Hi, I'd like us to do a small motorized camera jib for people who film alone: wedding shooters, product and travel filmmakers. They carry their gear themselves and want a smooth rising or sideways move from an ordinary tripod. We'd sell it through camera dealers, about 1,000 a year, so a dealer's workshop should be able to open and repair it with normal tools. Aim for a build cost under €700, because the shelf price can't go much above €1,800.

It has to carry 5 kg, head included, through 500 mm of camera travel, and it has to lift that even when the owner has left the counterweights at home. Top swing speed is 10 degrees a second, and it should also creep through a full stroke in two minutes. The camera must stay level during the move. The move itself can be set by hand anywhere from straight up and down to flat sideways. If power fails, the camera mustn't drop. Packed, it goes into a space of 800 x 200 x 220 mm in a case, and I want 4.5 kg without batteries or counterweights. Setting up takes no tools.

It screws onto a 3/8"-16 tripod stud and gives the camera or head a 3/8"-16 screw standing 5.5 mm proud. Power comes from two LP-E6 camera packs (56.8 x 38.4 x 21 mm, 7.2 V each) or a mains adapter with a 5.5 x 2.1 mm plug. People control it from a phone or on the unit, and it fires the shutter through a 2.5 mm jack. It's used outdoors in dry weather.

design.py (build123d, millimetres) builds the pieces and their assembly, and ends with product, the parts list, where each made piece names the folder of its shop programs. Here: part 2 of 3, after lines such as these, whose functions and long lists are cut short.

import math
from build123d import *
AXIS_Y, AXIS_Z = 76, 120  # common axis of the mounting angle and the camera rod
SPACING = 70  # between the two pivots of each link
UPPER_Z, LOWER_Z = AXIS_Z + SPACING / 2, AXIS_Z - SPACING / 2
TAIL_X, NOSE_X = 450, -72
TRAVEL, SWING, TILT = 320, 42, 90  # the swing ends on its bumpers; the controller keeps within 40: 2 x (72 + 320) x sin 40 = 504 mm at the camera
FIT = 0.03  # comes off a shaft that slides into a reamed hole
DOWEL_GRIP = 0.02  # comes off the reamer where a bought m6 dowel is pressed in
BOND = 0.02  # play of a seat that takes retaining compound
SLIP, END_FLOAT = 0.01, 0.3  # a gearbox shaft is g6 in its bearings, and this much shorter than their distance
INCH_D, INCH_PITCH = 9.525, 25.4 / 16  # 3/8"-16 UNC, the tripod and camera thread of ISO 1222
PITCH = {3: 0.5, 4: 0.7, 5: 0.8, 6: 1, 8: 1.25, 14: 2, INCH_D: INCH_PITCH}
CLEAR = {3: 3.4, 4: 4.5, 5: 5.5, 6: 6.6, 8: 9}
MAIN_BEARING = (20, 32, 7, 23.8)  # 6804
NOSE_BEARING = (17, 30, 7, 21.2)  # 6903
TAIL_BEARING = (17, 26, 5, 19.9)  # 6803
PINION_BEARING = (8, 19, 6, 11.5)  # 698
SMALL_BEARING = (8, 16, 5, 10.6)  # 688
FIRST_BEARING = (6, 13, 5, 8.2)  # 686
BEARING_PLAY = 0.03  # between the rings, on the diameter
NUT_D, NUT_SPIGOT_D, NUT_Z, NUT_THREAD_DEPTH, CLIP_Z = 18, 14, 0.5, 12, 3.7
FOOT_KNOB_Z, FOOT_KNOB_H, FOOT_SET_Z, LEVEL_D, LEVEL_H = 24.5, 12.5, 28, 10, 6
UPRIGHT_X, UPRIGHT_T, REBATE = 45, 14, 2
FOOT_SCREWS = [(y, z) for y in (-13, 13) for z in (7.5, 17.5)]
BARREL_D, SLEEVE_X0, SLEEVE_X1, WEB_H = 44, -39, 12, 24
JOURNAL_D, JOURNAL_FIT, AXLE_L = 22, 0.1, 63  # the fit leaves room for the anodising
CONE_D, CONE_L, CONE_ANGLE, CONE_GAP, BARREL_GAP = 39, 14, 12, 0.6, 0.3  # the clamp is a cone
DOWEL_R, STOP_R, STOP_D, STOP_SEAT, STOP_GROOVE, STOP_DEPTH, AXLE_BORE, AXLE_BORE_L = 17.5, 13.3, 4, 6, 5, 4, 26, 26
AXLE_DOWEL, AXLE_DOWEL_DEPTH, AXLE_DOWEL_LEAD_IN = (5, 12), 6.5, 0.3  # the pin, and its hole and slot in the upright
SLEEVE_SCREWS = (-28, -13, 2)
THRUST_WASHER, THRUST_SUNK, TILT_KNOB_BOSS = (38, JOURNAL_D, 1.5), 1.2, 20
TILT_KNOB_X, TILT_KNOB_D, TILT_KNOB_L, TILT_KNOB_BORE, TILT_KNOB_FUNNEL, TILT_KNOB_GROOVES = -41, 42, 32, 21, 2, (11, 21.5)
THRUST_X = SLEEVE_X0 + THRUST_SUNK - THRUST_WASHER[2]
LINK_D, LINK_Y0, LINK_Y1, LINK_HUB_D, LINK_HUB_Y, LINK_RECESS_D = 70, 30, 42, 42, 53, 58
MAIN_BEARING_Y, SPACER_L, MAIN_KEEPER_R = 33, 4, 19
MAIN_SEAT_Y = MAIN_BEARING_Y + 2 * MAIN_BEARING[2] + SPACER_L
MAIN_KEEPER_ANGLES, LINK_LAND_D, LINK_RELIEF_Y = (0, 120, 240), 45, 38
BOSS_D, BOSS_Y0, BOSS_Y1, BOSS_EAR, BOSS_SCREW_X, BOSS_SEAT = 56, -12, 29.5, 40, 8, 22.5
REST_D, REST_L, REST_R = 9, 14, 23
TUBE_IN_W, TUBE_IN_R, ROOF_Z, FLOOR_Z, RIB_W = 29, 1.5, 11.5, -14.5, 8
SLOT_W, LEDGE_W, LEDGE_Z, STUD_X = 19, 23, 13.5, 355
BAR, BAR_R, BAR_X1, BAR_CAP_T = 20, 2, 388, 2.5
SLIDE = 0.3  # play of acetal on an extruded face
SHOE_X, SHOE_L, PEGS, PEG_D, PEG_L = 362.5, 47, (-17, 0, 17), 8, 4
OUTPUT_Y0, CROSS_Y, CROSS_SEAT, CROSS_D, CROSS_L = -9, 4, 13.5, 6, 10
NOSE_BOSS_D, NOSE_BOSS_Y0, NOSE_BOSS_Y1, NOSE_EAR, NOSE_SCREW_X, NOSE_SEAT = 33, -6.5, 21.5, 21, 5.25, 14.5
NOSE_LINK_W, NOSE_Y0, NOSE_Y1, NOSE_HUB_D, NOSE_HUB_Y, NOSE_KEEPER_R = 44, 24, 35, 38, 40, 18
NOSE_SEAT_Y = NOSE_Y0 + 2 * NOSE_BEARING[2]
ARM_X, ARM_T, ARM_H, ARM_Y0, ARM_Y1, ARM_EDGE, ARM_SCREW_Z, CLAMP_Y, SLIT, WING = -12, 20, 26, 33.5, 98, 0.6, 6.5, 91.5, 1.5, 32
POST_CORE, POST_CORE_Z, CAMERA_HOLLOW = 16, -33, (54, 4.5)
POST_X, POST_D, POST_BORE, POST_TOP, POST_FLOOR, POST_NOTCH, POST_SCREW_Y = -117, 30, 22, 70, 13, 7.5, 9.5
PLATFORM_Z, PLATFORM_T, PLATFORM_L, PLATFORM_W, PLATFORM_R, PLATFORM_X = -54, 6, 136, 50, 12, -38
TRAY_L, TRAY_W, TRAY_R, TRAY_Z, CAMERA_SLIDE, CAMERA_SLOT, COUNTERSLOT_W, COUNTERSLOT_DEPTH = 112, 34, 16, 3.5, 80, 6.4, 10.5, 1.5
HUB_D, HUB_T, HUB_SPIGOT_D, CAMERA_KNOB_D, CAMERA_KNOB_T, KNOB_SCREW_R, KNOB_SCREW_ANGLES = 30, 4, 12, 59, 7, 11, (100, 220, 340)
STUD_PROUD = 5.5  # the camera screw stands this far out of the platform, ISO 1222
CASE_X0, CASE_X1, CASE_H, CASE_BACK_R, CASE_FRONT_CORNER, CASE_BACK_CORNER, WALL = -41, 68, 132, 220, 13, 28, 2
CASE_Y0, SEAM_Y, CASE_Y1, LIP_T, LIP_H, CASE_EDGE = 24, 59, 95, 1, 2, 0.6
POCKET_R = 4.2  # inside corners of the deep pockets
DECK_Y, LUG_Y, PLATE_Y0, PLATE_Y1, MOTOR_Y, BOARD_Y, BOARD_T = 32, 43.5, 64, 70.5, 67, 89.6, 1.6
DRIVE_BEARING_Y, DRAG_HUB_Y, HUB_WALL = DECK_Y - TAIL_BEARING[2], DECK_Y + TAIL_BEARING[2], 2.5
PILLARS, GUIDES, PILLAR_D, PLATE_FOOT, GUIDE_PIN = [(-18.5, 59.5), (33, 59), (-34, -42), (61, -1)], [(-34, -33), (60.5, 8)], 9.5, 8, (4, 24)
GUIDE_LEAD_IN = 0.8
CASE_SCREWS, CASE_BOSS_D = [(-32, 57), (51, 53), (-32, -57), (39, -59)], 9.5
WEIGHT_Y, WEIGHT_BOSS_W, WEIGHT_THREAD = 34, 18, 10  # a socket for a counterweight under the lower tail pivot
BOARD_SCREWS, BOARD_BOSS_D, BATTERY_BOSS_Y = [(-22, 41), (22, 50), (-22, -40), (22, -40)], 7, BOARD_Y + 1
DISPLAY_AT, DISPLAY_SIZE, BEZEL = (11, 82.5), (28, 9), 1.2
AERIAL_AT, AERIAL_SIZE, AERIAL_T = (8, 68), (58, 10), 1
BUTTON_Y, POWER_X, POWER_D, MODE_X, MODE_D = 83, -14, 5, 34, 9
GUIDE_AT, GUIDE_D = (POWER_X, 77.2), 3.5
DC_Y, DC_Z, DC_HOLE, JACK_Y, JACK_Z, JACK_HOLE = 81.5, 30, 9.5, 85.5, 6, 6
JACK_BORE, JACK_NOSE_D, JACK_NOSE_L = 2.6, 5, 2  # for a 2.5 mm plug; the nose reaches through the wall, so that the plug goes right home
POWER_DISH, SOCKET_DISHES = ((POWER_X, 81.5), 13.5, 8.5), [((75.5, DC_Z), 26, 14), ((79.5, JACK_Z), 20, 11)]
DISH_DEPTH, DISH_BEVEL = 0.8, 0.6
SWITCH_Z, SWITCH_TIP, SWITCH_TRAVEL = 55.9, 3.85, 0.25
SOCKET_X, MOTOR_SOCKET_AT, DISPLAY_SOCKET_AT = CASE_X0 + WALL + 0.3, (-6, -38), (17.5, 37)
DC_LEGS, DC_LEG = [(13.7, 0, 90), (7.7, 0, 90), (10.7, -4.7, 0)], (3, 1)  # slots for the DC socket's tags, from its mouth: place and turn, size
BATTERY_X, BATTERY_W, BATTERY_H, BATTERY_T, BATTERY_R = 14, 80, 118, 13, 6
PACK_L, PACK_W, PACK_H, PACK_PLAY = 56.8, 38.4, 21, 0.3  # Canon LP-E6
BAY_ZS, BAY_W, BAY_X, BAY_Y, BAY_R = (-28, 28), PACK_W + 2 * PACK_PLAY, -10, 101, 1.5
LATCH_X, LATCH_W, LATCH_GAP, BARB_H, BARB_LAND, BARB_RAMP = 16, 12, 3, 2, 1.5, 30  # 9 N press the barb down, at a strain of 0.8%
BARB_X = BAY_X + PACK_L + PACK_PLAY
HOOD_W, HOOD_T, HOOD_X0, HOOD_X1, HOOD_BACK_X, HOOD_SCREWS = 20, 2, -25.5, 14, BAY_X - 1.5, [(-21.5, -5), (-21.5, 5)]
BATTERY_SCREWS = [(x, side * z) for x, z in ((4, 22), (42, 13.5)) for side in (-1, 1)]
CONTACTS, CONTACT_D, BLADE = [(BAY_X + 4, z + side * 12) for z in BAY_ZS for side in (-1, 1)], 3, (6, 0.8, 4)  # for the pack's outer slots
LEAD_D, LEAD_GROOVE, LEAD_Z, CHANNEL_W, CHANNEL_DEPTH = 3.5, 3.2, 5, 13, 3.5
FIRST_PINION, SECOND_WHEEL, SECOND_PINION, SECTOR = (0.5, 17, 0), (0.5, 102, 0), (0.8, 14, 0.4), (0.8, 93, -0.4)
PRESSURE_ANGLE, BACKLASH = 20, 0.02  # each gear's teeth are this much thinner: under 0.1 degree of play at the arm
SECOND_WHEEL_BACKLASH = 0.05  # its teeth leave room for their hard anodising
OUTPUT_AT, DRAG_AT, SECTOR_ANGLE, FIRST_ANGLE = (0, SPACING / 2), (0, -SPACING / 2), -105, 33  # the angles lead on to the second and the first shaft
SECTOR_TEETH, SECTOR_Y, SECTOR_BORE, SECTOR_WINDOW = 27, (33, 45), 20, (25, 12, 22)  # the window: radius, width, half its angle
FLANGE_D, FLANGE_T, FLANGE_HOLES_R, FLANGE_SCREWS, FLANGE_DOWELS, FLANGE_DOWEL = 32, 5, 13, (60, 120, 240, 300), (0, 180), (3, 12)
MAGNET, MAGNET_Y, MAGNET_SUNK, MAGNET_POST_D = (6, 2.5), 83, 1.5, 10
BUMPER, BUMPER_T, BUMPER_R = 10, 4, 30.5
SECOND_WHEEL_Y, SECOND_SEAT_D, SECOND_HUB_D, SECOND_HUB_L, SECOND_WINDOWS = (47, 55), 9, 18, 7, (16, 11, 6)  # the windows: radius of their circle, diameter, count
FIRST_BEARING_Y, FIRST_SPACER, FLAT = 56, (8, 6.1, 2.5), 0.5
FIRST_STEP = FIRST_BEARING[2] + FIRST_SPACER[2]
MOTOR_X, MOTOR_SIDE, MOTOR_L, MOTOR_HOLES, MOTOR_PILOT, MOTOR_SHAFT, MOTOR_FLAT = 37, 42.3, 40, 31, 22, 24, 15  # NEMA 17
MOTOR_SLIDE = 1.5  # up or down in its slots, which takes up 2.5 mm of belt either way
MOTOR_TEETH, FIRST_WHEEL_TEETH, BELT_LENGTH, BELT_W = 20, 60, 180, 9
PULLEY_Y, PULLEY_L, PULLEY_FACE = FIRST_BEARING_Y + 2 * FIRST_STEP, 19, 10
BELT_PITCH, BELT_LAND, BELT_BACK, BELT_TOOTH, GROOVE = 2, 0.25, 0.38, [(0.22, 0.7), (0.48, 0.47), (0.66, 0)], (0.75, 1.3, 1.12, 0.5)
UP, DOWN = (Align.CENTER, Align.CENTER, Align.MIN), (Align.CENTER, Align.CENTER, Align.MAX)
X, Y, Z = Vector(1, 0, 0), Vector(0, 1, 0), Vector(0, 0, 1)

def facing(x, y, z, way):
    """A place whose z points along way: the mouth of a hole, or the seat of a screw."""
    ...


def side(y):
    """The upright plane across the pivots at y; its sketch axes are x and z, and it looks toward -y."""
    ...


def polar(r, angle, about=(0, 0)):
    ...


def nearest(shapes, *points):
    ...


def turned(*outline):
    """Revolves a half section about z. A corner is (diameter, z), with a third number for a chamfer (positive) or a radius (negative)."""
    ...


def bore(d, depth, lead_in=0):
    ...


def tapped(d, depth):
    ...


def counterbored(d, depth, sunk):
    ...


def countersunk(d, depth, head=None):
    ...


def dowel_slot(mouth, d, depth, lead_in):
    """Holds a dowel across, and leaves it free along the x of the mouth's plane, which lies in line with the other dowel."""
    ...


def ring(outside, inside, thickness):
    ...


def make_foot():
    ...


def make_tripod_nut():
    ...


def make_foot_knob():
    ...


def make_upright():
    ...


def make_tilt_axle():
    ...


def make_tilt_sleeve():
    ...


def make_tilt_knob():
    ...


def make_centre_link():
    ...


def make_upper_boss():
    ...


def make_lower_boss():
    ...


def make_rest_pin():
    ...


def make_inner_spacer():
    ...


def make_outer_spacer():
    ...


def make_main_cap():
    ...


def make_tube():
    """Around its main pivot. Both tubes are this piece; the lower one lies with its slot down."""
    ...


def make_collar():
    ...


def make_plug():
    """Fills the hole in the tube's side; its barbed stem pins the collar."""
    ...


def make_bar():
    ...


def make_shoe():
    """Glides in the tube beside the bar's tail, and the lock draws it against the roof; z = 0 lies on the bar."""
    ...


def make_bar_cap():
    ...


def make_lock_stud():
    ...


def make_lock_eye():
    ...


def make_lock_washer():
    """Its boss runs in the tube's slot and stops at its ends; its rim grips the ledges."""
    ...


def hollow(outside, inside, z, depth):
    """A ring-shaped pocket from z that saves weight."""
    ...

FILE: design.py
def make_platform():
    """Around the post; the camera stands on z = 0."""
    edge = PLATFORM_X + PLATFORM_W / 2
    with BuildPart() as platform:
        with BuildSketch() as plan:
            with Locations((PLATFORM_X, 0)):
                RectangleRounded(PLATFORM_W, PLATFORM_L, PLATFORM_R)
            Rectangle(-PLATFORM_X, POST_D, align=(Align.MAX, Align.CENTER))
            Circle(POST_D / 2)
            fillet(nearest(plan.vertices(), (edge, POST_D / 2), (edge, -POST_D / 2)), PLATFORM_R)
        extrude(amount=PLATFORM_T)
        with BuildSketch(Plane.XY.offset(TRAY_Z)):
            with Locations((PLATFORM_X, 0)):
                RectangleRounded(TRAY_W, TRAY_L, TRAY_R)
        extrude(amount=PLATFORM_T, mode=Mode.SUBTRACT)
        for width, depth in ((CAMERA_SLOT, PLATFORM_T), (COUNTERSLOT_W, COUNTERSLOT_DEPTH)):
            with BuildSketch():
                with Locations((PLATFORM_X, 0)):
                    SlotCenterToCenter(CAMERA_SLIDE, width, rotation=90)
            extrude(amount=depth, mode=Mode.SUBTRACT)
        with Locations((0, 0, PLATFORM_T)):
            bore(8, PLATFORM_T, 0.3)
        with Locations(*[facing(0, y, 0, -Z) for y in (-POST_SCREW_Y, POST_SCREW_Y)]):
            countersunk(4, PLATFORM_T)
    return platform.part


def make_camera_stud():
    """3/8"-16 camera screw. Its neck keeps it in the platform's slot; z = 0 is the camera's seat."""
    shoulder, top = COUNTERSLOT_DEPTH - 0.3, TRAY_Z + HUB_T + 3
    with BuildPart() as stud:
        turned((0, -STUD_PROUD), (INCH_D, -STUD_PROUD, 1), (INCH_D, shoulder), (6, shoulder), (6, top, 0.7), (0, top))
    return stud.part


def camera_hub_blank():
    with BuildPart() as hub:
        turned((6, 0), (HUB_D, 0, 0.5), (HUB_D, HUB_T), (HUB_SPIGOT_D - FIT, HUB_T), (HUB_SPIGOT_D - FIT, HUB_T + 2.8, 0.4), (6, HUB_T + 2.8))
    return hub.part


def make_camera_hub():
    with BuildPart() as hub:
        add(camera_hub_blank())
        with Locations(*[(*polar(KNOB_SCREW_R, a), HUB_T) for a in KNOB_SCREW_ANGLES]):
            bore(3, HUB_T)
    return hub.part


def camera_knob_blank():
    with BuildPart() as knob:
        turned((0, 3), (HUB_SPIGOT_D, 3), (HUB_SPIGOT_D, 0, 0.3), (CAMERA_KNOB_D, 0, 0.6), (CAMERA_KNOB_D, CAMERA_KNOB_T, 0.6), (0, CAMERA_KNOB_T))
    return knob.part


def make_camera_knob():
    with BuildPart() as knob:
        add(camera_knob_blank())
        hollow(CAMERA_HOLLOW[0], HUB_D, 0, CAMERA_HOLLOW[1])
        with Locations(*[(*polar(KNOB_SCREW_R, a), CAMERA_KNOB_T) for a in KNOB_SCREW_ANGLES]):
            countersunk(3, CAMERA_KNOB_T, head=6)
    return knob.part


# ================================================================ drive; a shaft's or gear's z is the product's y
def pitch_d(gear):
    return gear[0] * gear[1]


def tip_d(gear):
    return gear[0] * (gear[1] + 2 + 2 * gear[2])


def root_d(gear):
    return gear[0] * (gear[1] - 2.5 + 2 * gear[2])


def pulley_r(teeth):
    return BELT_PITCH * teeth / (2 * math.pi)


def belt_centres():
    """The distance of the two pulleys at which the belt is taut."""
    large, small = pulley_r(FIRST_WHEEL_TEETH), pulley_r(MOTOR_TEETH)
    free = BELT_LENGTH - math.pi * (large + small)
    return (free + math.sqrt(free**2 - 8 * (large - small) ** 2)) / 4


def meshing(gear, angle, other, line):
    """The angle at which the other gear's first tooth stands, if this one's stands at angle and line points to the other."""
    return line + 180 + ((line - angle) * gear[1] / 360 % 1 + 0.5) * 360 / other[1]


SECOND_AT = polar((pitch_d(SECTOR) + pitch_d(SECOND_PINION)) / 2, SECTOR_ANGLE, OUTPUT_AT)
FIRST_AT = polar((pitch_d(SECOND_WHEEL) + pitch_d(FIRST_PINION)) / 2, FIRST_ANGLE, SECOND_AT)
BELT_ANGLE = -math.degrees(math.acos((MOTOR_X - FIRST_AT[0]) / belt_centres()))
MOTOR_AT = polar(belt_centres(), BELT_ANGLE, FIRST_AT)
SECOND_TURN = meshing(SECTOR, SECTOR_ANGLE, SECOND_PINION, SECTOR_ANGLE)
FIRST_TURN = meshing(SECOND_WHEEL, SECOND_TURN, FIRST_PINION, FIRST_ANGLE)
SECTOR_HALF = 180 * SECTOR_TEETH / SECTOR[1]
SECOND_PINION_Y = (DECK_Y + 2 * END_FLOAT, SECOND_WHEEL_Y[0])
FIRST_PINION_Y = (SECOND_WHEEL_Y[0] - 0.5, SECOND_WHEEL_Y[1] + 0.5)
SECOND_SET_Y, PULLEY_SET = SECOND_WHEEL_Y[1] + SECOND_HUB_L / 2, (PULLEY_FACE + 2 + PULLEY_L) / 2
SECOND_FLAT, FIRST_FLAT = (SECOND_SET_Y - 3, SECOND_SET_Y + 3), (PULLEY_Y + PULLEY_SET - 3, PULLEY_Y + PULLEY_L)


def gear_teeth(gear, y0, y1, backlash=BACKLASH):
    """Cuts the gaps between involute teeth, and leaves the first tooth on x."""
    (module, teeth, shift), pressure = gear, math.radians(PRESSURE_ANGLE)
    base, root, out = pitch_d(gear) / 2 * math.cos(pressure), root_d(gear) / 2, tip_d(gear) / 2 + 0.1 * module
    foot, involute = max(base, root), lambda a: math.tan(a) - a

    def flank(r, side):
        half = (math.pi / 2 - 2 * shift * math.tan(pressure) + backlash / module) / teeth + involute(math.acos(base / max(r, base))) - involute(pressure)
        return polar(r, side * math.degrees(half))

    with BuildSketch(mode=Mode.PRIVATE) as gap:
        with BuildLine():
            for side in (-1, 1):
                ThreePointArc(*[flank(r, side) for r in (foot, 0.6 * foot + 0.4 * out, out)])
            Polyline(flank(out, -1), (out + module, 0), flank(out, 1))
            Polyline(flank(foot, -1), *([flank(root, -1), flank(root, 1)] if root < foot else []), flank(foot, 1))
        make_face()
    with BuildSketch(Plane.XY.offset(y0)) as gaps:
        with PolarLocations(0, teeth, 180 / teeth):
            add(gap.sketch)
    extrude(gaps.sketch, amount=y1 - y0, mode=Mode.SUBTRACT)


def set_screw_flat(d, y0, y1):
    with Locations((d / 2 - FLAT, 0, y0)):
        Box(d, d, y1 - y0, align=(Align.MIN, Align.CENTER, Align.MIN), mode=Mode.SUBTRACT)


def output_shaft_blank():
    """The upper tail pivot, with a flange for the sector and a post for the angle sensor's magnet."""
    d, pilot, shoulder, flange = TAIL_BEARING[0], SECTOR_BORE - FIT, TAIL_BEARING[3] - 0.2, SECTOR_Y[1]
    front, rear, end, top = DECK_Y + END_FLOAT, PLATE_Y0 - END_FLOAT, PLATE_Y0 + TAIL_BEARING[2], MAGNET_Y + MAGNET_SUNK
    with BuildPart() as shaft:
        turned((0, OUTPUT_Y0), (d - FIT, OUTPUT_Y0, 0.6), (d - FIT, DRIVE_BEARING_Y - 2), (d - SLIP, DRIVE_BEARING_Y - 1), (d - SLIP, front), (pilot, front, 0.3), (pilot, flange),
               (FLANGE_D, flange), (FLANGE_D, flange + FLANGE_T), (shoulder, flange + FLANGE_T), (shoulder, rear), (d - SLIP, rear), (d - SLIP, end, 0.8), (MAGNET_POST_D, end), (MAGNET_POST_D, top, 0.5), (0, top))
        with Locations((0, 0, top)):
            bore(MAGNET[0] + 0.05, MAGNET_SUNK)
    return shaft.part


def make_output_shaft():
    with BuildPart() as shaft:
        add(output_shaft_blank())
        for angles, d in ((FLANGE_SCREWS, CLEAR[3]), (FLANGE_DOWELS, FLANGE_DOWEL[0] - DOWEL_GRIP)):
            with Locations(*[(*polar(FLANGE_HOLES_R, a - SECTOR_ANGLE), SECTOR_Y[1] + FLANGE_T) for a in angles]):
                bore(d, FLANGE_T)
        with Locations(facing(CROSS_SEAT, 0, CROSS_Y, X)):
            bore(CROSS_D, CROSS_L + 1)
            bore(CROSS_D - 0.2, CROSS_L + 1.5)  # drilled beyond the reamer
            with Locations((0, 0, -CROSS_L - 1.5)):
                Cone(0, CROSS_D / 2 - 0.1, 1.05, align=DOWN, mode=Mode.SUBTRACT)
            bore(5, 2 * CROSS_SEAT)
    return shaft.part


def sector_blank():
    """Its two flanks meet the bumpers."""
    (y0, y1), (r, width, half) = SECTOR_Y, SECTOR_WINDOW
    with BuildPart() as sector:
        with BuildSketch(Plane.XY.offset(y0)) as plan:
            Circle(tip_d(SECTOR) / 2)
            Polygon((0, 0), polar(tip_d(SECTOR), -SECTOR_HALF), polar(tip_d(SECTOR), SECTOR_HALF), align=None, mode=Mode.INTERSECT)
            Circle(FLANGE_D / 2)
            fillet(nearest(plan.vertices(), *[polar(FLANGE_D / 2, s * SECTOR_HALF) for s in (-1, 1)]), 5.5)
            with BuildLine(mode=Mode.PRIVATE) as window:
                CenterArc((0, 0), r, -half, 2 * half)
            SlotArc(window.edge(), width, mode=Mode.SUBTRACT)
        extrude(amount=y1 - y0)
        with Locations((0, 0, y1)):
            bore(SECTOR_BORE, y1 - y0, 0.5)
        with Locations(*[(*polar(FLANGE_HOLES_R, a), y1) for a in FLANGE_SCREWS]):
            bore(3, y1 - y0)
    return sector.part


def make_sector():
    with BuildPart() as sector:
        add(sector_blank())
        gear_teeth(SECTOR, *SECTOR_Y)
        with Locations(*[(*polar(FLANGE_HOLES_R, a), SECTOR_Y[1]) for a in FLANGE_DOWELS]):  # reamed together with the output shaft's flange; the two stay a pair
            bore(FLANGE_DOWEL[0] - DOWEL_GRIP, SECTOR_Y[1] - SECTOR_Y[0])
    return sector.part


def make_bumper():
    with BuildPart() as bumper:
        with BuildSketch():
            RectangleRounded(BUMPER, BUMPER, 1)
        extrude(amount=BUMPER_T)
    return bumper.part


def second_shaft_blank(stock=0):
    """stock: what is ground off the journals and the wheel's seat."""
    d, seat, neck, tips, (y0, y1) = SMALL_BEARING[0] - SLIP + stock, SECOND_SEAT_D - BOND + stock, root_d(SECOND_PINION) - 0.2, tip_d(SECOND_PINION), SECOND_PINION_Y
    front, rear, end, edge = DECK_Y - PINION_BEARING[2], PLATE_Y0 - END_FLOAT, PLATE_Y0 + SMALL_BEARING[2], 0.6 + stock / 2
    with BuildPart() as shaft:
        turned((0, front + END_FLOAT), (d, front + END_FLOAT, edge), (d, DECK_Y), (neck, DECK_Y), (neck, y0), (tips, y0, 0.4), (tips, y1), (seat, y1), (seat, rear), (d, rear), (d, end, edge), (0, end))
    return shaft.part


def second_shaft_milled(stock=0):
    with BuildPart() as shaft:
        add(second_shaft_blank(stock))
        set_screw_flat(SECOND_SEAT_D, *SECOND_FLAT)
    return shaft.part


def make_second_shaft():
    with BuildPart() as shaft:
        add(second_shaft_milled())
        gear_teeth(SECOND_PINION, *SECOND_PINION_Y)
    return shaft.part


def second_wheel_blank():
    tips, (y0, y1), top = tip_d(SECOND_WHEEL), SECOND_WHEEL_Y, SECOND_WHEEL_Y[1] + SECOND_HUB_L
    with BuildPart() as wheel:
        turned((SECOND_SEAT_D, y0, 0.3), (tips, y0, 0.3), (tips, y1, 0.5), (SECOND_HUB_D, y1), (SECOND_HUB_D, top, 0.4), (SECOND_SEAT_D, top))
    return wheel.part


def second_wheel_drilled():
    (r, d, count), (y0, y1) = SECOND_WINDOWS, SECOND_WHEEL_Y
    with BuildPart() as wheel:
        add(second_wheel_blank())
        with Locations((0, 0, y1)), PolarLocations(r, count):
            bore(d, y1 - y0)
        with Locations(facing(SECOND_HUB_D / 2, 0, SECOND_SET_Y, X)):
            bore(4, SECOND_HUB_D / 2)
    return wheel.part


def make_second_wheel():
    with BuildPart() as wheel:
        add(second_wheel_drilled())
        gear_teeth(SECOND_WHEEL, *SECOND_WHEEL_Y, SECOND_WHEEL_BACKLASH)
    return wheel.part


def first_shaft_blank(stock=0):
    """Both its bearings sit in the motor plate, between the pinion and the belt wheel."""
    d, neck, tips, (y0, y1), end = FIRST_BEARING[0] - SLIP + stock, root_d(FIRST_PINION) - 0.05, tip_d(FIRST_PINION), FIRST_PINION_Y, PULLEY_Y + PULLEY_L
    with BuildPart() as shaft:
        turned((0, y0), (tips, y0, 0.5), (tips, y1), (neck, y1), (neck, FIRST_BEARING_Y), (d, FIRST_BEARING_Y), (d, end, 0.4 + stock / 2), (0, end))
    return shaft.part


def first_shaft_milled(stock=0):
    with BuildPart() as shaft:
        add(first_shaft_blank(stock))
        set_screw_flat(FIRST_BEARING[0], *FIRST_FLAT)
    return shaft.part


def make_first_shaft():
    with BuildPart() as shaft:
        add(first_shaft_milled())
        gear_teeth(FIRST_PINION, *FIRST_PINION_Y)
    return shaft.part


def make_pinion_spacer():
    """One between the first shaft's inner rings, and one behind them."""
    return ring(*FIRST_SPACER)


# The belt leaves the wheel at -BELT_WRAP from the line to the motor, and meets it again at +BELT_WRAP.
BELT_WRAP = math.degrees(math.acos((pulley_r(FIRST_WHEEL_TEETH) - pulley_r(MOTOR_TEETH)) / belt_centres()))
BELT_RUN = belt_centres() * math.sin(math.radians(BELT_WRAP))
WHEEL_ARC, MOTOR_ARC = math.radians(360 - 2 * BELT_WRAP) * pulley_r(FIRST_WHEEL_TEETH), math.radians(2 * BELT_WRAP) * pulley_r(MOTOR_TEETH)
BELT_ENDS = (0, WHEEL_ARC, WHEEL_ARC + BELT_RUN, WHEEL_ARC + BELT_RUN + MOTOR_ARC, WHEEL_ARC + 2 * BELT_RUN + MOTOR_ARC)
BELT_PHASE = math.radians(FIRST_TURN - BELT_ANGLE - BELT_WRAP) * pulley_r(FIRST_WHEEL_TEETH) % BELT_PITCH
MOTOR_TURN = BELT_ANGLE - BELT_WRAP + math.degrees((BELT_PHASE - BELT_ENDS[2]) % BELT_PITCH / pulley_r(MOTOR_TEETH))


def belt_point(s, out):
    """The point at length s along the belt's pitch line, anticlockwise from where it meets the wheel, and out from it."""
    s %= BELT_ENDS[-1]
    k = sum(s >= end for end in BELT_ENDS[1:4])
    at, teeth, sense = ((FIRST_AT, FIRST_WHEEL_TEETH, 1), (MOTOR_AT, MOTOR_TEETH, -1))[k // 2]
    s, r = s - BELT_ENDS[k], pulley_r(teeth)
    if k % 2:
        return polar(s, BELT_ANGLE - sense * BELT_WRAP + 90, polar(r + out, BELT_ANGLE - sense * BELT_WRAP, at))
    return polar(r + out, BELT_ANGLE + sense * BELT_WRAP + math.degrees(s / r), at)


def motor_belt():
    flanks = [(-u, h) for u, h in BELT_TOOTH[::-1]] + BELT_TOOTH
    with BuildPart() as belt:
        with BuildSketch(side(PULLEY_Y + 1 + (PULLEY_FACE - BELT_W) / 2)):
            with BuildLine():
                for k, (s0, s1) in enumerate(zip(BELT_ENDS, BELT_ENDS[1:])):
                    ends = [belt_point(s, BELT_BACK) for s in (s0, (s0 + s1) / 2, s1)]
                    Line(*ends[::2]) if k % 2 else ThreePointArc(*ends)
            make_face()
            Polygon(*[belt_point(BELT_PHASE + k * BELT_PITCH + u, -BELT_LAND - h) for k in range(BELT_LENGTH // BELT_PITCH) for u, h in flanks], align=None, mode=Mode.SUBTRACT)
        extrude(amount=BELT_W, dir=Y)
    return belt.part


# ================================================================ housing
def case_outline(inset=0):
    """The housing seen along the pivots, drawn in by inset."""
    with BuildSketch() as outline:
        with Locations((CASE_X0 + inset, 0)):
            Rectangle(2 * CASE_X1, CASE_H - 2 * inset, align=(Align.MIN, Align.CENTER))
        with Locations(Location((CASE_X1 - CASE_BACK_R, 0), 180)):
            Circle(CASE_BACK_R - inset, mode=Mode.INTERSECT)
        fillet(outline.vertices().group_by(Axis.X)[-1], CASE_BACK_CORNER - inset)
        fillet(outline.vertices().group_by(Axis.X)[0], CASE_FRONT_CORNER - inset)
    return outline.sketch


def room(bosses, d, *others):
    """The inside of a shell, less the bosses that stand against its wall, and less these other sketches."""
    with BuildSketch() as inside:
        add(case_outline(WALL))
        with Locations(*bosses):
            Circle(d / 2, mode=Mode.SUBTRACT)
        for other in others:
            add(other, mode=Mode.SUBTRACT)
        offset(amount=-POCKET_R)
        offset(amount=POCKET_R)
    return inside.sketch


def bumper_seats():
    """The middle of each bumper's back, and the angle in which it looks: toward the sector's flank at the end of the swing."""
    flanks = [(SECTOR_ANGLE + s * (SECTOR_HALF + SWING), s) for s in (-1, 1)]
    return [(polar(BUMPER_T, a + 90 * s, polar(BUMPER_R, a, OUTPUT_AT)), a - 90 * s) for a, s in flanks]


def make_front_shell():
    hub, floor = TAIL_BEARING[1] + 2 * HUB_WALL, CASE_Y0 + WALL
    with BuildSketch() as lugs:  # ribs behind the bumpers, and the boss of the weight socket
        with Locations(*[Location(at, angle) for at, angle in bumper_seats()]):
            Rectangle(CASE_H / 2, BUMPER + 1, align=(Align.MAX, Align.CENTER))
        with Locations((DRAG_AT[0], DRAG_AT[1] - hub / 2 - 0.5)):
            Rectangle(WEIGHT_BOSS_W, hub, align=(Align.CENTER, Align.MAX))
    with BuildSketch() as drag_hub:
        with Locations(DRAG_AT):
            Circle(hub / 2)
            Rectangle(WEIGHT_BOSS_W, hub, align=(Align.CENTER, Align.MAX))
    with BuildSketch() as deck:  # carries the front bearings
        SlotCenterToCenter(SPACING, hub, rotation=90)
        with Locations(SECOND_AT):
            Circle(PINION_BEARING[1] / 2 + HUB_WALL)
    standing = [lugs.sketch, drag_hub.sketch, deck.sketch]
    with BuildPart() as shell:
        with BuildSketch(side(CASE_Y0)):
            add(case_outline())
        extrude(amount=CASE_Y0 - SEAM_Y)
        chamfer(shell.faces().sort_by(Axis.Y)[0].edges(), CASE_EDGE)
        with BuildSketch(side(SEAM_Y)):  # lip inside the seam
            add(case_outline(WALL - LIP_T))
            add(case_outline(WALL), mode=Mode.SUBTRACT)
        extrude(amount=-LIP_H)
        for k, (top, bottom) in enumerate(FRONT_LEVELS):
            with BuildSketch(side(top)):
                add(room(PILLARS + GUIDES, PILLAR_D, *standing[:k]))
            extrude(amount=top - bottom, mode=Mode.SUBTRACT)
        for (x, z), top in ((OUTPUT_AT, DECK_Y), (DRAG_AT, DRAG_HUB_Y)):
            with Locations(facing(x, top, z, Y)):
                bore(TAIL_BEARING[1] + BOND, top - DRIVE_BEARING_Y, 0.3)
                bore(TAIL_BEARING[1] - 3.5, top - CASE_Y0)
        with Locations(facing(SECOND_AT[0], DECK_Y, SECOND_AT[1], Y)):
            bore(PINION_BEARING[1] + BOND, PINION_BEARING[2], 0.3)
            bore(PINION_BEARING[1] - 4, DECK_Y - floor + 0.4)
        with Locations(*[facing(x, SEAM_Y, z, Y) for x, z in PILLARS]):
            tapped(3, 10)
        with Locations(*[facing(x, SEAM_Y, z, Y) for x, z in GUIDES]):
            bore(GUIDE_PIN[0] - DOWEL_GRIP, GUIDE_PIN[1] / 2, 0.3)
        with Locations(facing(DRAG_AT[0], WEIGHT_Y, -CASE_H / 2, -Z)):
            tapped(INCH_D, WEIGHT_THREAD)
    return shell.part


FRONT_LEVELS = [(SEAM_Y, LUG_Y), (LUG_Y, DRAG_HUB_Y), (DRAG_HUB_Y, DECK_Y), (DECK_Y, CASE_Y0 + WALL)]


def motor_screws():
    return [(MOTOR_AT[0] + x, MOTOR_AT[1] + z) for x in (-MOTOR_HOLES / 2, MOTOR_HOLES / 2) for z in (-MOTOR_HOLES / 2, MOTOR_HOLES / 2)]


# Notches for the aerial and the motor's leads, then windows that save weight
PLATE_WINDOWS = [((7, CASE_H / 2), (40, 24)), ((21, -CASE_H / 2), (14, 20)), ((-8, -38), (40, 36)), ((-26.5, 22), (16, 46)), ((41, 24), (28, 44))]

def make_motor_plate():
    """Stands on its feet in the front shell, led by two dowels, and carries the motor, the first shaft and the rear bearings."""
    recess = (MOTOR_AT[0] - MOTOR_SIDE / 2 - 0.5, MOTOR_AT[1] + MOTOR_SIDE / 2 + MOTOR_SLIDE + 0.5)
    with BuildPart() as plate:
        with BuildSketch(side(PLATE_Y0)):
            add(case_outline(WALL + 0.4))
            for at, size in PLATE_WINDOWS:
                with Locations(at):
                    RectangleRounded(*size, 5.5, mode=Mode.SUBTRACT)
        extrude(amount=PLATE_Y0 - PLATE_Y1)
        with BuildSketch(side(MOTOR_Y)):  # seat of the motor, round the boss of a case screw
            with Locations(recess):
                RectangleRounded(CASE_X1, CASE_X1, 5.5, align=(Align.MIN, Align.MAX))
            with Locations(CASE_SCREWS[-1]):
                Circle(3.2, mode=Mode.SUBTRACT)
        extrude(amount=MOTOR_Y - PLATE_Y0, mode=Mode.SUBTRACT)
        with BuildSketch(side(PLATE_Y0)):  # feet; two of them reach on to the dowels
            with Locations(*PILLARS[:2]):
                Circle(PLATE_FOOT / 2)
            for pillar, guide in zip(PILLARS[2:], GUIDES):
                SlotCenterPoint((Vector(pillar) + Vector(guide)) / 2, guide, PLATE_FOOT)
        extrude(amount=PLATE_Y0 - SEAM_Y)
        with Locations(facing(FIRST_AT[0], FIRST_BEARING_Y, FIRST_AT[1], Y)):
            Cylinder(FIRST_BEARING[1] / 2 + HUB_WALL, PLATE_Y0 - FIRST_BEARING_Y, align=UP)
        with BuildSketch(side(PLATE_Y1)):  # the motor slides in these slots to tension the belt
            for places, width in (([MOTOR_AT], MOTOR_PILOT + 0.2), (motor_screws(), CLEAR[3])):
                with Locations(*places):
                    SlotCenterToCenter(2 * MOTOR_SLIDE, width, rotation=90)
        extrude(amount=PLATE_Y1 - MOTOR_Y, mode=Mode.SUBTRACT)
        with Locations(*[facing(x, PLATE_Y1, z, Y) for x, z in PILLARS]):
            counterbored(3, PLATE_Y1 - SEAM_Y, 3.5)
        near, far = (Vector(x, SEAM_Y, z) for x, z in GUIDES)  # the dowel near the second shaft places the plate; the far one only keeps it from turning
        with Locations(facing(*near, -Y)):
            bore(GUIDE_PIN[0], PLATE_Y1 - SEAM_Y, GUIDE_LEAD_IN)
        dowel_slot(Plane(far, x_dir=far - near, z_dir=-Y), GUIDE_PIN[0], PLATE_Y1 - SEAM_Y, GUIDE_LEAD_IN)
        for (x, z), bearing, y, more in ((OUTPUT_AT, TAIL_BEARING, PLATE_Y0, 0), (SECOND_AT, SMALL_BEARING, PLATE_Y0, 0), (FIRST_AT, FIRST_BEARING, FIRST_BEARING_Y, FIRST_STEP)):
            with Locations(facing(x, y, z, -Y)):
                bore(bearing[1] + BOND, bearing[2] + more, 0.3)
                bore(bearing[1] - 3, PLATE_Y1 - y)
        with Locations(*[facing(x, PLATE_Y1, z, Y) for x, z in CASE_SCREWS]):
            bore(3, PLATE_Y1 - PLATE_Y0)
    return plate.part


def dish(face, at, length, width, rotation=0):
    """A shallow slot with a bevelled rim, in a plane that looks out of the wall."""
    with BuildSketch(face.offset(-DISH_DEPTH)) as floor:
        with Locations(at):
            SlotOverall(length, width, rotation=rotation)
    extrude(floor.sketch, amount=DISH_DEPTH, mode=Mode.SUBTRACT)
    extrude(floor.sketch.moved(Pos(face.z_dir * (DISH_DEPTH - DISH_BEVEL))), amount=DISH_BEVEL, taper=-45, mode=Mode.SUBTRACT)


def make_rear_shell():
    top, floor = CASE_H / 2, CASE_Y1 - WALL
    with BuildPart() as shell:
        with BuildSketch(side(SEAM_Y)):
            add(case_outline())
        extrude(amount=SEAM_Y - CASE_Y1)
        chamfer(shell.faces().sort_by(Axis.Y)[-1].edges(), CASE_EDGE)
        for outline, y in ((case_outline(WALL - LIP_T - 0.05), SEAM_Y + LIP_H + 0.2), (case_outline(WALL - 0.2), PLATE_Y1), (room(CASE_SCREWS, CASE_BOSS_D), floor)):
            with BuildSketch(side(SEAM_Y)):
                add(outline)
            extrude(amount=SEAM_Y - y, mode=Mode.SUBTRACT)
        for screws, y in ((BOARD_SCREWS, BOARD_Y), (BATTERY_SCREWS, BATTERY_BOSS_Y)):
            with Locations(*[facing(x, y, z, -Y) for x, z in screws]):
                Cylinder(BOARD_BOSS_D / 2, floor - y, align=DOWN)
                bore(3, CASE_Y1 - y)
        with Locations(*[facing(x, CASE_Y1, z, Y) for x, z in CASE_SCREWS]):
            countersunk(3, CASE_Y1 - PLATE_Y1)
        with BuildSketch(Plane.XY.offset(top)):
            with Locations(DISPLAY_AT):
                RectangleRounded(*DISPLAY_SIZE, 2.2)
            with Locations(AERIAL_AT):
                RectangleRounded(AERIAL_SIZE[0] - 4, AERIAL_SIZE[1] - 4, 2.2)
        extrude(amount=-WALL - 0.1, mode=Mode.SUBTRACT)
        chamfer(nearest(shell.faces().filter_by(Plane.XY).sort_by(Axis.Z)[-1].inner_wires(), DISPLAY_AT)[0].edges(), BEZEL)
        with BuildSketch(Plane.XY.offset(top)):
            with Locations(AERIAL_AT):
                RectangleRounded(*AERIAL_SIZE, 2.5)
        extrude(amount=-AERIAL_T, mode=Mode.SUBTRACT)
        dish(Plane.XY.offset(top), *POWER_DISH, rotation=90)
        for at, d in (((POWER_X, BUTTON_Y), POWER_D), ((MODE_X, BUTTON_Y), MODE_D), (GUIDE_AT, GUIDE_D)):
            with Locations((*at, top)):
                bore(d, WALL + 0.5)
        for (y, z), length, width in SOCKET_DISHES:
            dish(Plane((CASE_X0, y, z), x_dir=Y, z_dir=-X), (0, 0), length, width)
        for y, z, d in ((DC_Y, DC_Z, DC_HOLE), (JACK_Y, JACK_Z, JACK_HOLE)):
            with Locations(facing(CASE_X0, y, z, -X)):
                bore(d, WALL)
    return shell.part


def make_display_window():
    with BuildPart() as window:
        with BuildSketch():
            RectangleRounded(DISPLAY_SIZE[0] - 0.2, DISPLAY_SIZE[1] - 0.2, 2.1)
        extrude(amount=WALL - BEZEL)
    return window.part


def make_aerial_window():
    with BuildPart() as window:
        with BuildSketch():
            RectangleRounded(AERIAL_SIZE[0] - 0.2, AERIAL_SIZE[1] - 0.2, 2.4)
        extrude(amount=AERIAL_T)
    return window.part


def button(d, height):
    """z = 0 is the inside of the top wall; the flange keeps it in, and stands on the switch."""
    foot = SWITCH_Z + SWITCH_TIP - CASE_H / 2 + WALL
    with BuildPart() as knob:
        turned((0, foot), (d + 1.5, foot), (d + 1.5, -0.5), (d - 0.2, -0.5), (d - 0.2, height, 0.3), (0, height))
    return knob.part


def make_power_button():
    return button(POWER_D, WALL + 0.5)


def make_mode_button():
    return button(MODE_D, WALL)


def make_light_guide():
    with BuildPart() as guide:
        turned((0, -1), (GUIDE_D + 1, -1), (GUIDE_D + 1, 0), (GUIDE_D - 0.05, 0), (GUIDE_D - 0.05, WALL - 0.4, 0.3), (0, WALL - 0.4))
    return guide.part


BARB_END = BARB_X + BARB_LAND + BARB_H / math.tan(math.radians(BARB_RAMP))


def make_battery_plate():
    """Each pack slides in from the tail end, over the latch in the floor, under its hood and onto two blades."""
    front, back, top = BATTERY_X - BATTERY_W / 2, BATTERY_X + BATTERY_W / 2, CASE_Y1 + BATTERY_T
    with BuildPart() as plate:
        with BuildSketch(side(CASE_Y1)):
            with Locations((BATTERY_X, 0)):
                RectangleRounded(BATTERY_W, BATTERY_H, BATTERY_R)
        extrude(amount=-BATTERY_T)
        chamfer(plate.faces().sort_by(Axis.Y)[-1].edges(), CASE_EDGE)
        with BuildSketch(side(BAY_Y)):
            with Locations(*[(BAY_X, z) for z in BAY_ZS]):
                RectangleRounded(BATTERY_W, BAY_W, BAY_R, align=(Align.MIN, Align.CENTER))
        extrude(amount=BAY_Y - top, mode=Mode.SUBTRACT)
        with BuildSketch(*[Plane.XY.offset(z) for z in BAY_ZS]):  # barbs
            Polygon((BARB_X, BAY_Y), (BARB_END, BAY_Y), (BARB_X + BARB_LAND, BAY_Y + BARB_H), (BARB_X, BAY_Y + BARB_H), align=None)
        extrude(amount=LATCH_W / 2, both=True)
        with BuildSketch(side(BAY_Y)):  # slots that free the latches
            with Locations(*[(LATCH_X, z + s * (LATCH_W + LATCH_GAP) / 2) for z in BAY_ZS for s in (-1, 1)]):
                SlotCenterPoint((back - LATCH_X, 0), (0, 0), LATCH_GAP)
        extrude(amount=BAY_Y - CASE_Y1 - CHANNEL_DEPTH, mode=Mode.SUBTRACT)
        with BuildSketch(side(CASE_Y1)):  # channel for the wires, a groove that grips the lead, and room under the latches
            with Locations((CONTACTS[0][0] - 2, 0)):
                SlotOverall(2 * CONTACTS[-1][1] + 12, CHANNEL_W, rotation=90)
            with Locations((front, LEAD_Z)):
                Rectangle(2 * (CONTACTS[0][0] - front), LEAD_GROOVE)
            with Locations(*[(LATCH_X - LATCH_GAP, z) for z in BAY_ZS]):
                RectangleRounded(BATTERY_W, LATCH_W + 2 * LATCH_GAP + 1, 1.5, align=(Align.MIN, Align.CENTER))
        extrude(amount=-CHANNEL_DEPTH, mode=Mode.SUBTRACT)
        with Locations(*[facing(x, BAY_Y, z, Y) for x, z in CONTACTS]):
            bore(CONTACT_D - 0.1, BAY_Y - CASE_Y1)
        with Locations(*[facing(x, BAY_Y, z, Y) for x, z in BATTERY_SCREWS]):
            countersunk(3, BAY_Y - CASE_Y1)
        with Locations(*[facing(x, top, bay + z, Y) for bay in BAY_ZS for x, z in HOOD_SCREWS]):
            bore(3, BATTERY_T)
    return plate.part


HOOD_Y0, HOOD_Y1 = CASE_Y1 + BATTERY_T, BAY_Y + PACK_H + PACK_PLAY


def make_hood():
    """Bent from strip; holds the front of a pack down on the floor of its bay."""
    t, x = HOOD_T, HOOD_BACK_X
    with BuildPart() as hood:
        with BuildSketch() as section:
            Polygon((HOOD_X0, HOOD_Y0), (x, HOOD_Y0), (x, HOOD_Y1), (HOOD_X1, HOOD_Y1), (HOOD_X1, HOOD_Y1 + t), (x - t, HOOD_Y1 + t), (x - t, HOOD_Y0 + t), (HOOD_X0, HOOD_Y0 + t), align=None)
            fillet(nearest(section.vertices(), (x, HOOD_Y0), (x - t, HOOD_Y1 + t)), 2 * t)
            fillet(nearest(section.vertices(), (x - t, HOOD_Y0 + t), (x, HOOD_Y1)), t)
        extrude(amount=HOOD_W / 2, both=True)
        fillet(hood.edges().filter_by(Axis.Y).group_by(Axis.X)[0] + hood.edges().filter_by(Axis.Y).group_by(Axis.X)[-1], t)
        with Locations(*[facing(u, HOOD_Y0 + t, v, Y) for u, v in HOOD_SCREWS]):
            bore(CLEAR[3], t)
    return hood.part


# The corner left out clears the motor pulley, wherever the belt is taut
BOARD_OUTLINE = [(-37.5, -46), (27.5, -46), (27.5, -21.5), (44, -21.5), (44, 42), (40, 46), (40, 58.5), (-21, 58.5), (-21, 51), (-26, 46), (-37.5, 46)]
BOARD_HUB_HOLE = 24  # the hub of the belt wheel stands in it


def make_main_board():
    """Its x and y are the housing's x and z, and its parts look toward the motor plate."""
    with BuildPart() as board:
        with BuildSketch():
            Polygon(*BOARD_OUTLINE, align=None)
            with Locations(*BOARD_SCREWS):
                Circle(1.6, mode=Mode.SUBTRACT)
            with Locations(FIRST_AT):
                Circle(BOARD_HUB_HOLE / 2, mode=Mode.SUBTRACT)
            with Locations(*[Location((SOCKET_X + x, DC_Z + z), turn) for x, z, turn in DC_LEGS]):
                SlotOverall(*DC_LEG, mode=Mode.SUBTRACT)
        extrude(amount=BOARD_T)
    return board.part


# ================================================================ bought parts
def hexagon_socket(across, depth, top):
    with BuildSketch(Plane.XY.offset(top)) as socket:
        RegularPolygon(across / 2, 6, major_radius=False)
    extrude(socket.sketch, amount=-depth, mode=Mode.SUBTRACT)


def cap_screw(d, length):
    head, key = {3: (5.5, 2.5), 4: (7, 3), 5: (8.5, 4)}[d]
    with BuildPart() as screw:
        turned((0, -length), (d, -length, 0.6 * PITCH[d]), (d, 0), (head, 0), (head, d, d / 12), (0, d))
        hexagon_socket(key, 0.55 * d, d)
    return screw.part


def button_screw(d, length):
    head, key = {3: (5.7, 2), 4: (7.6, 2.5), 8: (14, 5)}[d]
    with BuildPart() as screw:
        turned((0, -length), (d, -length, 0.6 * PITCH[d]), (d, 0), (head, 0), (head, 0.08 * d), (0.86 * head, 0.3 * d, -0.8 * d), (0.42 * head, 0.55 * d), (0, 0.55 * d))
        hexagon_socket(key, 0.33 * d, 0.55 * d)
    return screw.part


def countersunk_screw(d, length):
    with BuildPart() as screw:
        turned((0, -length), (d, -length, 0.6 * PITCH[d]), (d, -0.62 * d), (2.24 * d, 0), (0, 0))
        hexagon_socket({3: 2, 4: 2.5, 5: 3}[d], 0.44 * d, 0)
    return screw.part


def cross_screw(d, length, head):
    """Countersunk, with a cross recess: ISO 7046."""
    with BuildPart() as screw:
        turned((0, -length), (d, -length, 0.6 * PITCH[d]), (d, (d - head) / 2), (head, 0), (0, 0))
        for turn in (0, 90):
            Box(0.55 * head, 0.2 * d, 0.35 * d, rotation=(0, 0, turn), align=DOWN, mode=Mode.SUBTRACT)
    return screw.part


def shoulder_screw():
    """ISO 7379 6 x 10; z = 0 is the shoulder's end."""
    d, top = CROSS_D - 0.01, CROSS_L + 4.5
    with BuildPart() as screw:
        turned((0, -9.5), (5, -9.5, 0.5), (5, -2.4), (3.9, -2.4), (3.9, 0), (d, 0, 0.2), (d, CROSS_L), (10, CROSS_L), (10, top, 0.4), (0, top))
        hexagon_socket(3, 2.4, top)
    return screw.part


def set_screw(d, length):
    with BuildPart() as screw:
        turned((0, -length), (d, -length, 0.6 * PITCH[d]), (d, 0), (0, 0))
        hexagon_socket(d / 2, 0.39 * length, 0)
    return screw.part


def threaded_rod(d, length):
    with BuildPart() as rod:
        turned((0, -length), (d, -length, 0.6 * PITCH[d]), (d, 0), (0, 0))
    return rod.part


def dowel(d, length):
    with BuildPart() as pin:
        turned((0, 0), (d, 0, d / 10), (d, length, d / 10), (0, length))
    return pin.part


def inner_ring(bearing):
    return ring(bearing[3], bearing[0], bearing[2])


def outer_ring(bearing):
    with BuildPart() as outer:
        turned((bearing[3] + BEARING_PLAY, 0), (bearing[1], 0, 0.3), (bearing[1], bearing[2], 0.3), (bearing[3] + BEARING_PLAY, bearing[2]))
    return outer.part


def circlip():
    """DIN 471 18 x 1.2."""
    with BuildPart() as clip:
        with BuildSketch():
            with Locations((0, 0.5)):
                Circle(10.4)
            with Locations((0, -8.5)):
                RectangleRounded(11.6, 6, 1)
            Circle(8.5, mode=Mode.SUBTRACT)
            Rectangle(3.6, 16, align=(Align.CENTER, Align.MAX), mode=Mode.SUBTRACT)
            with Locations((-3.8, -9.7), (3.8, -9.7)):
                Circle(1, mode=Mode.SUBTRACT)
        extrude(amount=1.2)
    return clip.part


def disc_spring(outside, inside, thickness, height):
    """Drawn at its fitted height."""
    with BuildPart() as disc:
        turned((outside, 0), (outside, thickness), (inside, height), (inside, height - thickness))
    return disc.part


def wing_screw():
    """A polyamide wing knob on an M5 x 20 stud."""
    with BuildPart() as screw:
        turned((0, -20), (5, -20, 0.5), (5, 0), (11, 0), (13, 12), (13, 24, 1), (0, 24))
        with BuildSketch(Plane.XZ):
            with Locations((0, 18)):
                RectangleRounded(WING, 12, 3)
        extrude(amount=3.5, both=True)
    return screw.part


def motor_case():
    """z = 0 is the flange, the shaft points to +z, and the leads leave toward +y."""
    with BuildPart() as case:
        Box(MOTOR_SIDE, MOTOR_SIDE, MOTOR_L, align=DOWN)
        chamfer(case.edges().filter_by(Axis.Z), 4.5)
        Cylinder(MOTOR_PILOT / 2, 2, align=UP)
        with Locations((0, 0, 2)):
            bore(5.2, 6)
        with Locations((0, 0, -4)):
            bore(22.4, MOTOR_L - 8)
        with GridLocations(MOTOR_HOLES, MOTOR_HOLES, 2, 2):
            bore(3, 4.5)
        with Locations((0, MOTOR_SIDE / 2, 5.5 - MOTOR_L)):
            Box(7, 2, 3)  # grommet of the leads
    return case.part


def motor_rotor():
    with BuildPart() as rotor:
        turned((0, 4.2 - MOTOR_L), (22, 4.2 - MOTOR_L), (22, -4.2), (5, -4.2), (5, MOTOR_SHAFT, 0.3), (0, MOTOR_SHAFT))
        with Locations((2, 0, MOTOR_SHAFT)):
            Box(2, 6, MOTOR_FLAT, align=(Align.MIN, Align.CENTER, Align.MAX), mode=Mode.SUBTRACT)
    return rotor.part


def flanged_pulley(teeth, shaft, hub_d, flange_d, screw):
    """z = 0 is the outer flange; the first groove and the hub's set screw lie along x."""
    d, top, (depth, mouth, floor, r) = 2 * (pulley_r(teeth) - BELT_LAND), PULLEY_FACE + 2, GROOVE
    with BuildSketch() as groove:
        Polygon((d / 2 - depth, -floor / 2), (d / 2, -mouth / 2), (d / 2 + 0.5, 0), (d / 2, mouth / 2), (d / 2 - depth, floor / 2), align=None)
        fillet(groove.vertices().group_by(Axis.X)[0], r)
    with BuildPart() as pulley:
        turned((shaft, 0), (flange_d, 0), (flange_d, 1), (d, 1), (d, top - 1), (flange_d, top - 1), (flange_d, top), *([(hub_d, top)] if hub_d < flange_d else []), (hub_d, PULLEY_L, 0.4), (shaft, PULLEY_L))
        with BuildSketch(Plane.XY.offset(1)):
            with PolarLocations(0, teeth):
                add(groove.sketch)
        extrude(amount=PULLEY_FACE, mode=Mode.SUBTRACT)
        with Locations(facing(hub_d / 2, 0, PULLEY_SET, X)):
            bore(screw, hub_d / 2)
    return pulley.part


def cylinder(d, length):
    with BuildPart() as part:
        Cylinder(d / 2, length, align=UP)
    return part.part


def slab(length, width, height):
    with BuildPart() as part:
        Box(length, width, height, align=UP)
    return part.part


def socket(length, width, height, axis, d, pin=0):
    """A board socket for a round plug; z = 0 lies on the board, and its mouth at x = 0 looks toward -x."""
    with BuildPart() as case:
        Box(length, width, height, align=(Align.MIN, Align.CENTER, Align.MIN))
        with Locations(facing(0, 0, axis, -X)):
            bore(d, length - 3)
        if pin:
            with Locations(facing(1.5, 0, axis, -X)):
                Cylinder(pin / 2, length - 4, align=DOWN)
    return case.part


def shutter_jack():
    """x = 0 is the front of its body, and the nose looks toward -x."""
    axis = BOARD_Y - BOARD_T - JACK_Y
    with BuildPart() as jack:
        add(socket(13, 6, 5, axis, JACK_BORE))
        with Locations(facing(-JACK_NOSE_L, 0, axis, -X)):
            Cylinder(JACK_NOSE_D / 2, JACK_NOSE_L, align=DOWN)
            bore(JACK_BORE, JACK_NOSE_L)
    return jack.part


def wire_socket(length, width, height):
    """A keyed side-entry header; its mouth at x = 0 looks toward +x."""
    with BuildPart() as header:
        Box(length, width, height, align=(Align.MAX, Align.CENTER, Align.MIN))
        with Locations((0, 0, height / 2)):
            Box(2 * length - 3, width - 1.2, height - 1.2, mode=Mode.SUBTRACT)
        with Locations((0, 0, height)):
            Box(2 * length - 3, width / 3, 1.4, mode=Mode.SUBTRACT)
    return header.part


def wire_plug(length, width, height):
    with BuildPart() as plug:
        with Locations((1.5, 0, height / 2)):
            Box(length, width - 1.14, height - 1.2, align=(Align.MAX, Align.CENTER, Align.CENTER))
        with Locations((1.5, 0, height)):
            Box(length, width / 3, 1, align=(Align.MAX, Align.CENTER, Align.MAX))  # key
    return plug.part


def switch_case():
    """z = 0 lies on the board, and the plunger points to +y."""
    with BuildPart() as case:
        with Locations((0, -0.8, 0)):
            Box(7.4, 6.8, 7, align=UP)
        with Locations(facing(0, 2.6, 4, Y)):
            bore(3.6, 2)
    return case.part


def switch_plunger():
    with BuildPart() as plunger:
        with Locations(facing(0, SWITCH_TIP, 4, Y)):
            Cylinder(1.75, 3, align=DOWN)
    return plunger.part


def blade_contact():
    """Its shank is knurled; z = 0 is the floor of the bay, and the pack comes from +x."""
    with BuildPart() as contact:
        turned((0, -4.5), (1.5, -4.5), (1.5, -2.5), (CONTACT_D, -2.5, 0.3), (CONTACT_D, 0), (0, 0))
        Box(*BLADE, align=UP)
        chamfer(contact.edges().filter_by(Axis.Z).group_by(Axis.X)[-1], 0.3)
    return contact.part


def dc_plug():
    """Right-angle barrel plug 5.5 x 2.1: the barrel points to -z, the ribbed strain relief to +y."""
    with BuildPart() as plug:
        turned((0, 4.5), (10, 4.5, -3), (10, -6), (8.5, -17, 0.6), (0, -17))
        with Locations(facing(0, 0, 0, Y)):
            Cylinder(4.4, 9, align=UP)
            Cylinder(2.9, 22, align=UP)
        for k in range(5):
            with Locations(facing(0, 10.2 + 2.6 * k, 0, Y)):
                Cylinder(4.3 - 0.2 * k, 1.4, align=UP)
    return plug.part


def dc_barrel():
    with BuildPart() as barrel:
        turned((2.1, -17), (5.5, -17), (5.5, -27, 0.5), (2.1, -27))
    return barrel.part


# ================================================================ places
def along_y(x, y, z, angle=0):
    """Turns a round piece's z along y, with its x at angle above the product's x."""
    u, v = polar(1, angle)
    return Plane((x, y, z), x_dir=(u, 0, v), z_dir=Y).location


def in_case(at, y, angle=0):
    return along_y(TAIL_X + at[0], y, AXIS_Z + at[1], angle)


LEVELS = (UPPER_Z, LOWER_Z)
ARMS = (Pos(0, 0, UPPER_Z), Pos(0, 0, LOWER_Z) * Rot(180, 0, 0))
BASE, CENTRE, NOSE, CASE = Pos(0, AXIS_Y, 0), Pos(0, 0, AXIS_Z), Pos(NOSE_X, 0, AXIS_Z), Pos(TAIL_X, 0, AXIS_Z)
POST = Pos(POST_X, AXIS_Y, AXIS_Z)
PLATFORM = POST * Pos(0, 0, PLATFORM_Z)
CAMERA = PLATFORM * Pos(PLATFORM_X, -CAMERA_SLIDE / 2, 0)
ROOF = CASE * Pos(0, 0, CASE_H / 2 - WALL)
BOARD = Plane((TAIL_X, BOARD_Y, AXIS_Z), x_dir=X, z_dir=-Y).location
ON_BOARD = BOARD * Pos(0, 0, BOARD_T)
PLUG_AT = (370, 90, 215.5)
MOTOR_SOCKET, DISPLAY_SOCKET = (7.6, 9.9, 4.8), (4.3, 6, 2.9)  # JST PH and SH, four ways

if __name__ == "__main__":
    def each(piece, places):
        return [place * piece for place in places]

    main_bearings = [along_y(0, y, z) for z in LEVELS for y in (MAIN_BEARING_Y, MAIN_SEAT_Y - MAIN_BEARING[2])]
    nose_bearings = [along_y(NOSE_X, y, z) for z in LEVELS for y in (NOSE_Y0, NOSE_SEAT_Y - NOSE_BEARING[2])]
    tail_bearings = [in_case(OUTPUT_AT, DRIVE_BEARING_Y), in_case(OUTPUT_AT, PLATE_Y0), in_case(DRAG_AT, DRIVE_BEARING_Y), in_case(DRAG_AT, DECK_Y)]
    pinion_bearing, second_bearing = in_case(SECOND_AT, DECK_Y - PINION_BEARING[2]), in_case(SECOND_AT, PLATE_Y0)
    first_bearings = [in_case(FIRST_AT, y) for y in (FIRST_BEARING_Y, FIRST_BEARING_Y + FIRST_STEP)]
    spacers = [along_y(0, MAIN_BEARING_Y + MAIN_BEARING[2], z) for z in LEVELS]
    locks = [arm * Pos(STUD_X, 0, 0) for arm in ARMS]
    sector, second, first = in_case(OUTPUT_AT, 0, SECTOR_ANGLE), in_case(SECOND_AT, 0, SECOND_TURN), in_case(FIRST_AT, 0, FIRST_TURN)
    rotor = in_case(MOTOR_AT, MOTOR_Y, MOTOR_TURN)
    bumpers = [in_case(at, LUG_Y - BUMPER / 2, angle) * Rot(0, 90, 0) for at, angle in bumper_seats()]
    switches = [ON_BOARD * Pos(x, SWITCH_Z, 0) for x in (POWER_X, MODE_X)]
    motor_socket, display_socket = ON_BOARD * Pos(*MOTOR_SOCKET_AT), ON_BOARD * Pos(*DISPLAY_SOCKET_AT) * Rot(0, 0, 90)
    plug = Pos(*PLUG_AT) * Rot(0, 0, -10) * Rot(0, 14, 0)

    assembly = Compound(children=[
        BASE * make_foot(),  # Foot-1
        BASE * make_tripod_nut(),  # Tripod nut-1
        BASE * Pos(0, 0, CLIP_Z) * circlip(),  # Circlip-1
        BASE * Pos(0, 0, FOOT_KNOB_Z) * make_foot_knob(),  # Foot knob-1
        BASE * facing(0, NUT_SPIGOT_D / 2 + 9, FOOT_SET_Z, Y) * set_screw(4, 10),  # Foot set screw-1
        BASE * Pos(0, 0, FOOT_KNOB_Z + FOOT_KNOB_H - LEVEL_H) * cylinder(LEVEL_D, LEVEL_H),  # Bubble level-1
        Pos(UPRIGHT_X, AXIS_Y, AXIS_Z) * make_upright(),  # Upright-1
        *each(cap_screw(4, 16), [BASE * facing(UPRIGHT_X + UPRIGHT_T - 4.5, y, z, X) for y, z in FOOT_SCREWS]),  # Foot screw
        Pos(UPRIGHT_X, AXIS_Y, AXIS_Z) * Rot(0, -90, 0) * make_tilt_axle(),  # Tilt axle-1
        *each(dowel(*AXLE_DOWEL), [facing(UPRIGHT_X - AXLE_DOWEL[1] / 2, AXIS_Y + y, AXIS_Z, X) for y in (-DOWEL_R, DOWEL_R)]),  # Axle dowel
        facing(SLEEVE_X1 - CONE_L + STOP_SEAT, AXIS_Y, AXIS_Z + STOP_R, -X) * dowel(STOP_D, 10),  # Tilt stop-1
        facing(UPRIGHT_X + UPRIGHT_T, AXIS_Y, AXIS_Z, X) * button_screw(8, 55),  # Tilt screw-1
        facing(UPRIGHT_X - AXLE_L + 15, AXIS_Y, AXIS_Z, X) * threaded_rod(8, 30),  # Tilt stud-1
        Pos(0, AXIS_Y, AXIS_Z) * make_tilt_sleeve(),  # Tilt sleeve-1
        facing(THRUST_X, AXIS_Y, AXIS_Z, X) * ring(*THRUST_WASHER),  # Thrust washer-1
        facing(TILT_KNOB_X, AXIS_Y, AXIS_Z, -X) * make_tilt_knob(),  # Tilt knob-1
        CENTRE * make_centre_link(),  # Centre link-1
        *each(cap_screw(5, 16), [facing(x, LINK_Y0 + 5.5, AXIS_Z, -Y) for x in SLEEVE_SCREWS]),  # Sleeve screw
        *each(outer_ring(MAIN_BEARING), main_bearings),  # Main bearing outer
        *each(inner_ring(MAIN_BEARING), main_bearings),  # Main bearing inner
        *each(make_outer_spacer(), spacers),  # Outer spacer
        *each(make_inner_spacer(), spacers),  # Inner spacer
        *each(button_screw(4, 5), [facing(u, MAIN_BEARING_Y, v, -Y) for z in LEVELS for u, v in (polar(MAIN_KEEPER_R, a, (0, z)) for a in MAIN_KEEPER_ANGLES)]),  # Main keeper
        along_y(0, 0, UPPER_Z) * make_upper_boss(),  # Upper boss-1
        along_y(0, 0, LOWER_Z) * make_lower_boss(),  # Lower boss-1
        facing(0, BOSS_Y0, LOWER_Z - REST_R, -Y) * make_rest_pin(),  # Rest pin-1
        *each(cap_screw(4, 12), [arm * facing(x, 0, s * BOSS_SEAT, s * Z) for arm in ARMS for s in (1, -1) for x in (-BOSS_SCREW_X, BOSS_SCREW_X)]),  # Boss screw
        *each(make_main_cap(), [along_y(0, MAIN_SEAT_Y, z) for z in LEVELS]),  # Main cap
        *each(countersunk_screw(5, 16), [along_y(x, y + 5, z) for x, y in ((0, MAIN_SEAT_Y), (NOSE_X, NOSE_SEAT_Y)) for z in LEVELS]),  # Cap screw
        *each(make_tube(), ARMS),  # Tube
        *each(make_collar(), ARMS),  # Collar
        *each(make_plug(), [facing(0, (SLIDE - TUBE_IN_W) / 2, z, -Y) for z in LEVELS]),  # Plug
        *each(make_bar(), ARMS),  # Bar
        *each(make_shoe(), [arm * Plane((SHOE_X, s * BAR / 2, 0), x_dir=s * X, z_dir=-s * Y).location for arm in ARMS for s in (1, -1)]),  # Shoe
        *each(make_bar_cap(), [Pos(NOSE_X - NOSE_EAR / 2, 0, z) * Rot(0, -90, 0) for z in LEVELS]),  # Bar cap
        *each(make_lock_stud(), locks),  # Lock stud
        *each(make_lock_eye(), locks),  # Lock eye
        *each(make_lock_washer(), locks),  # Lock washer
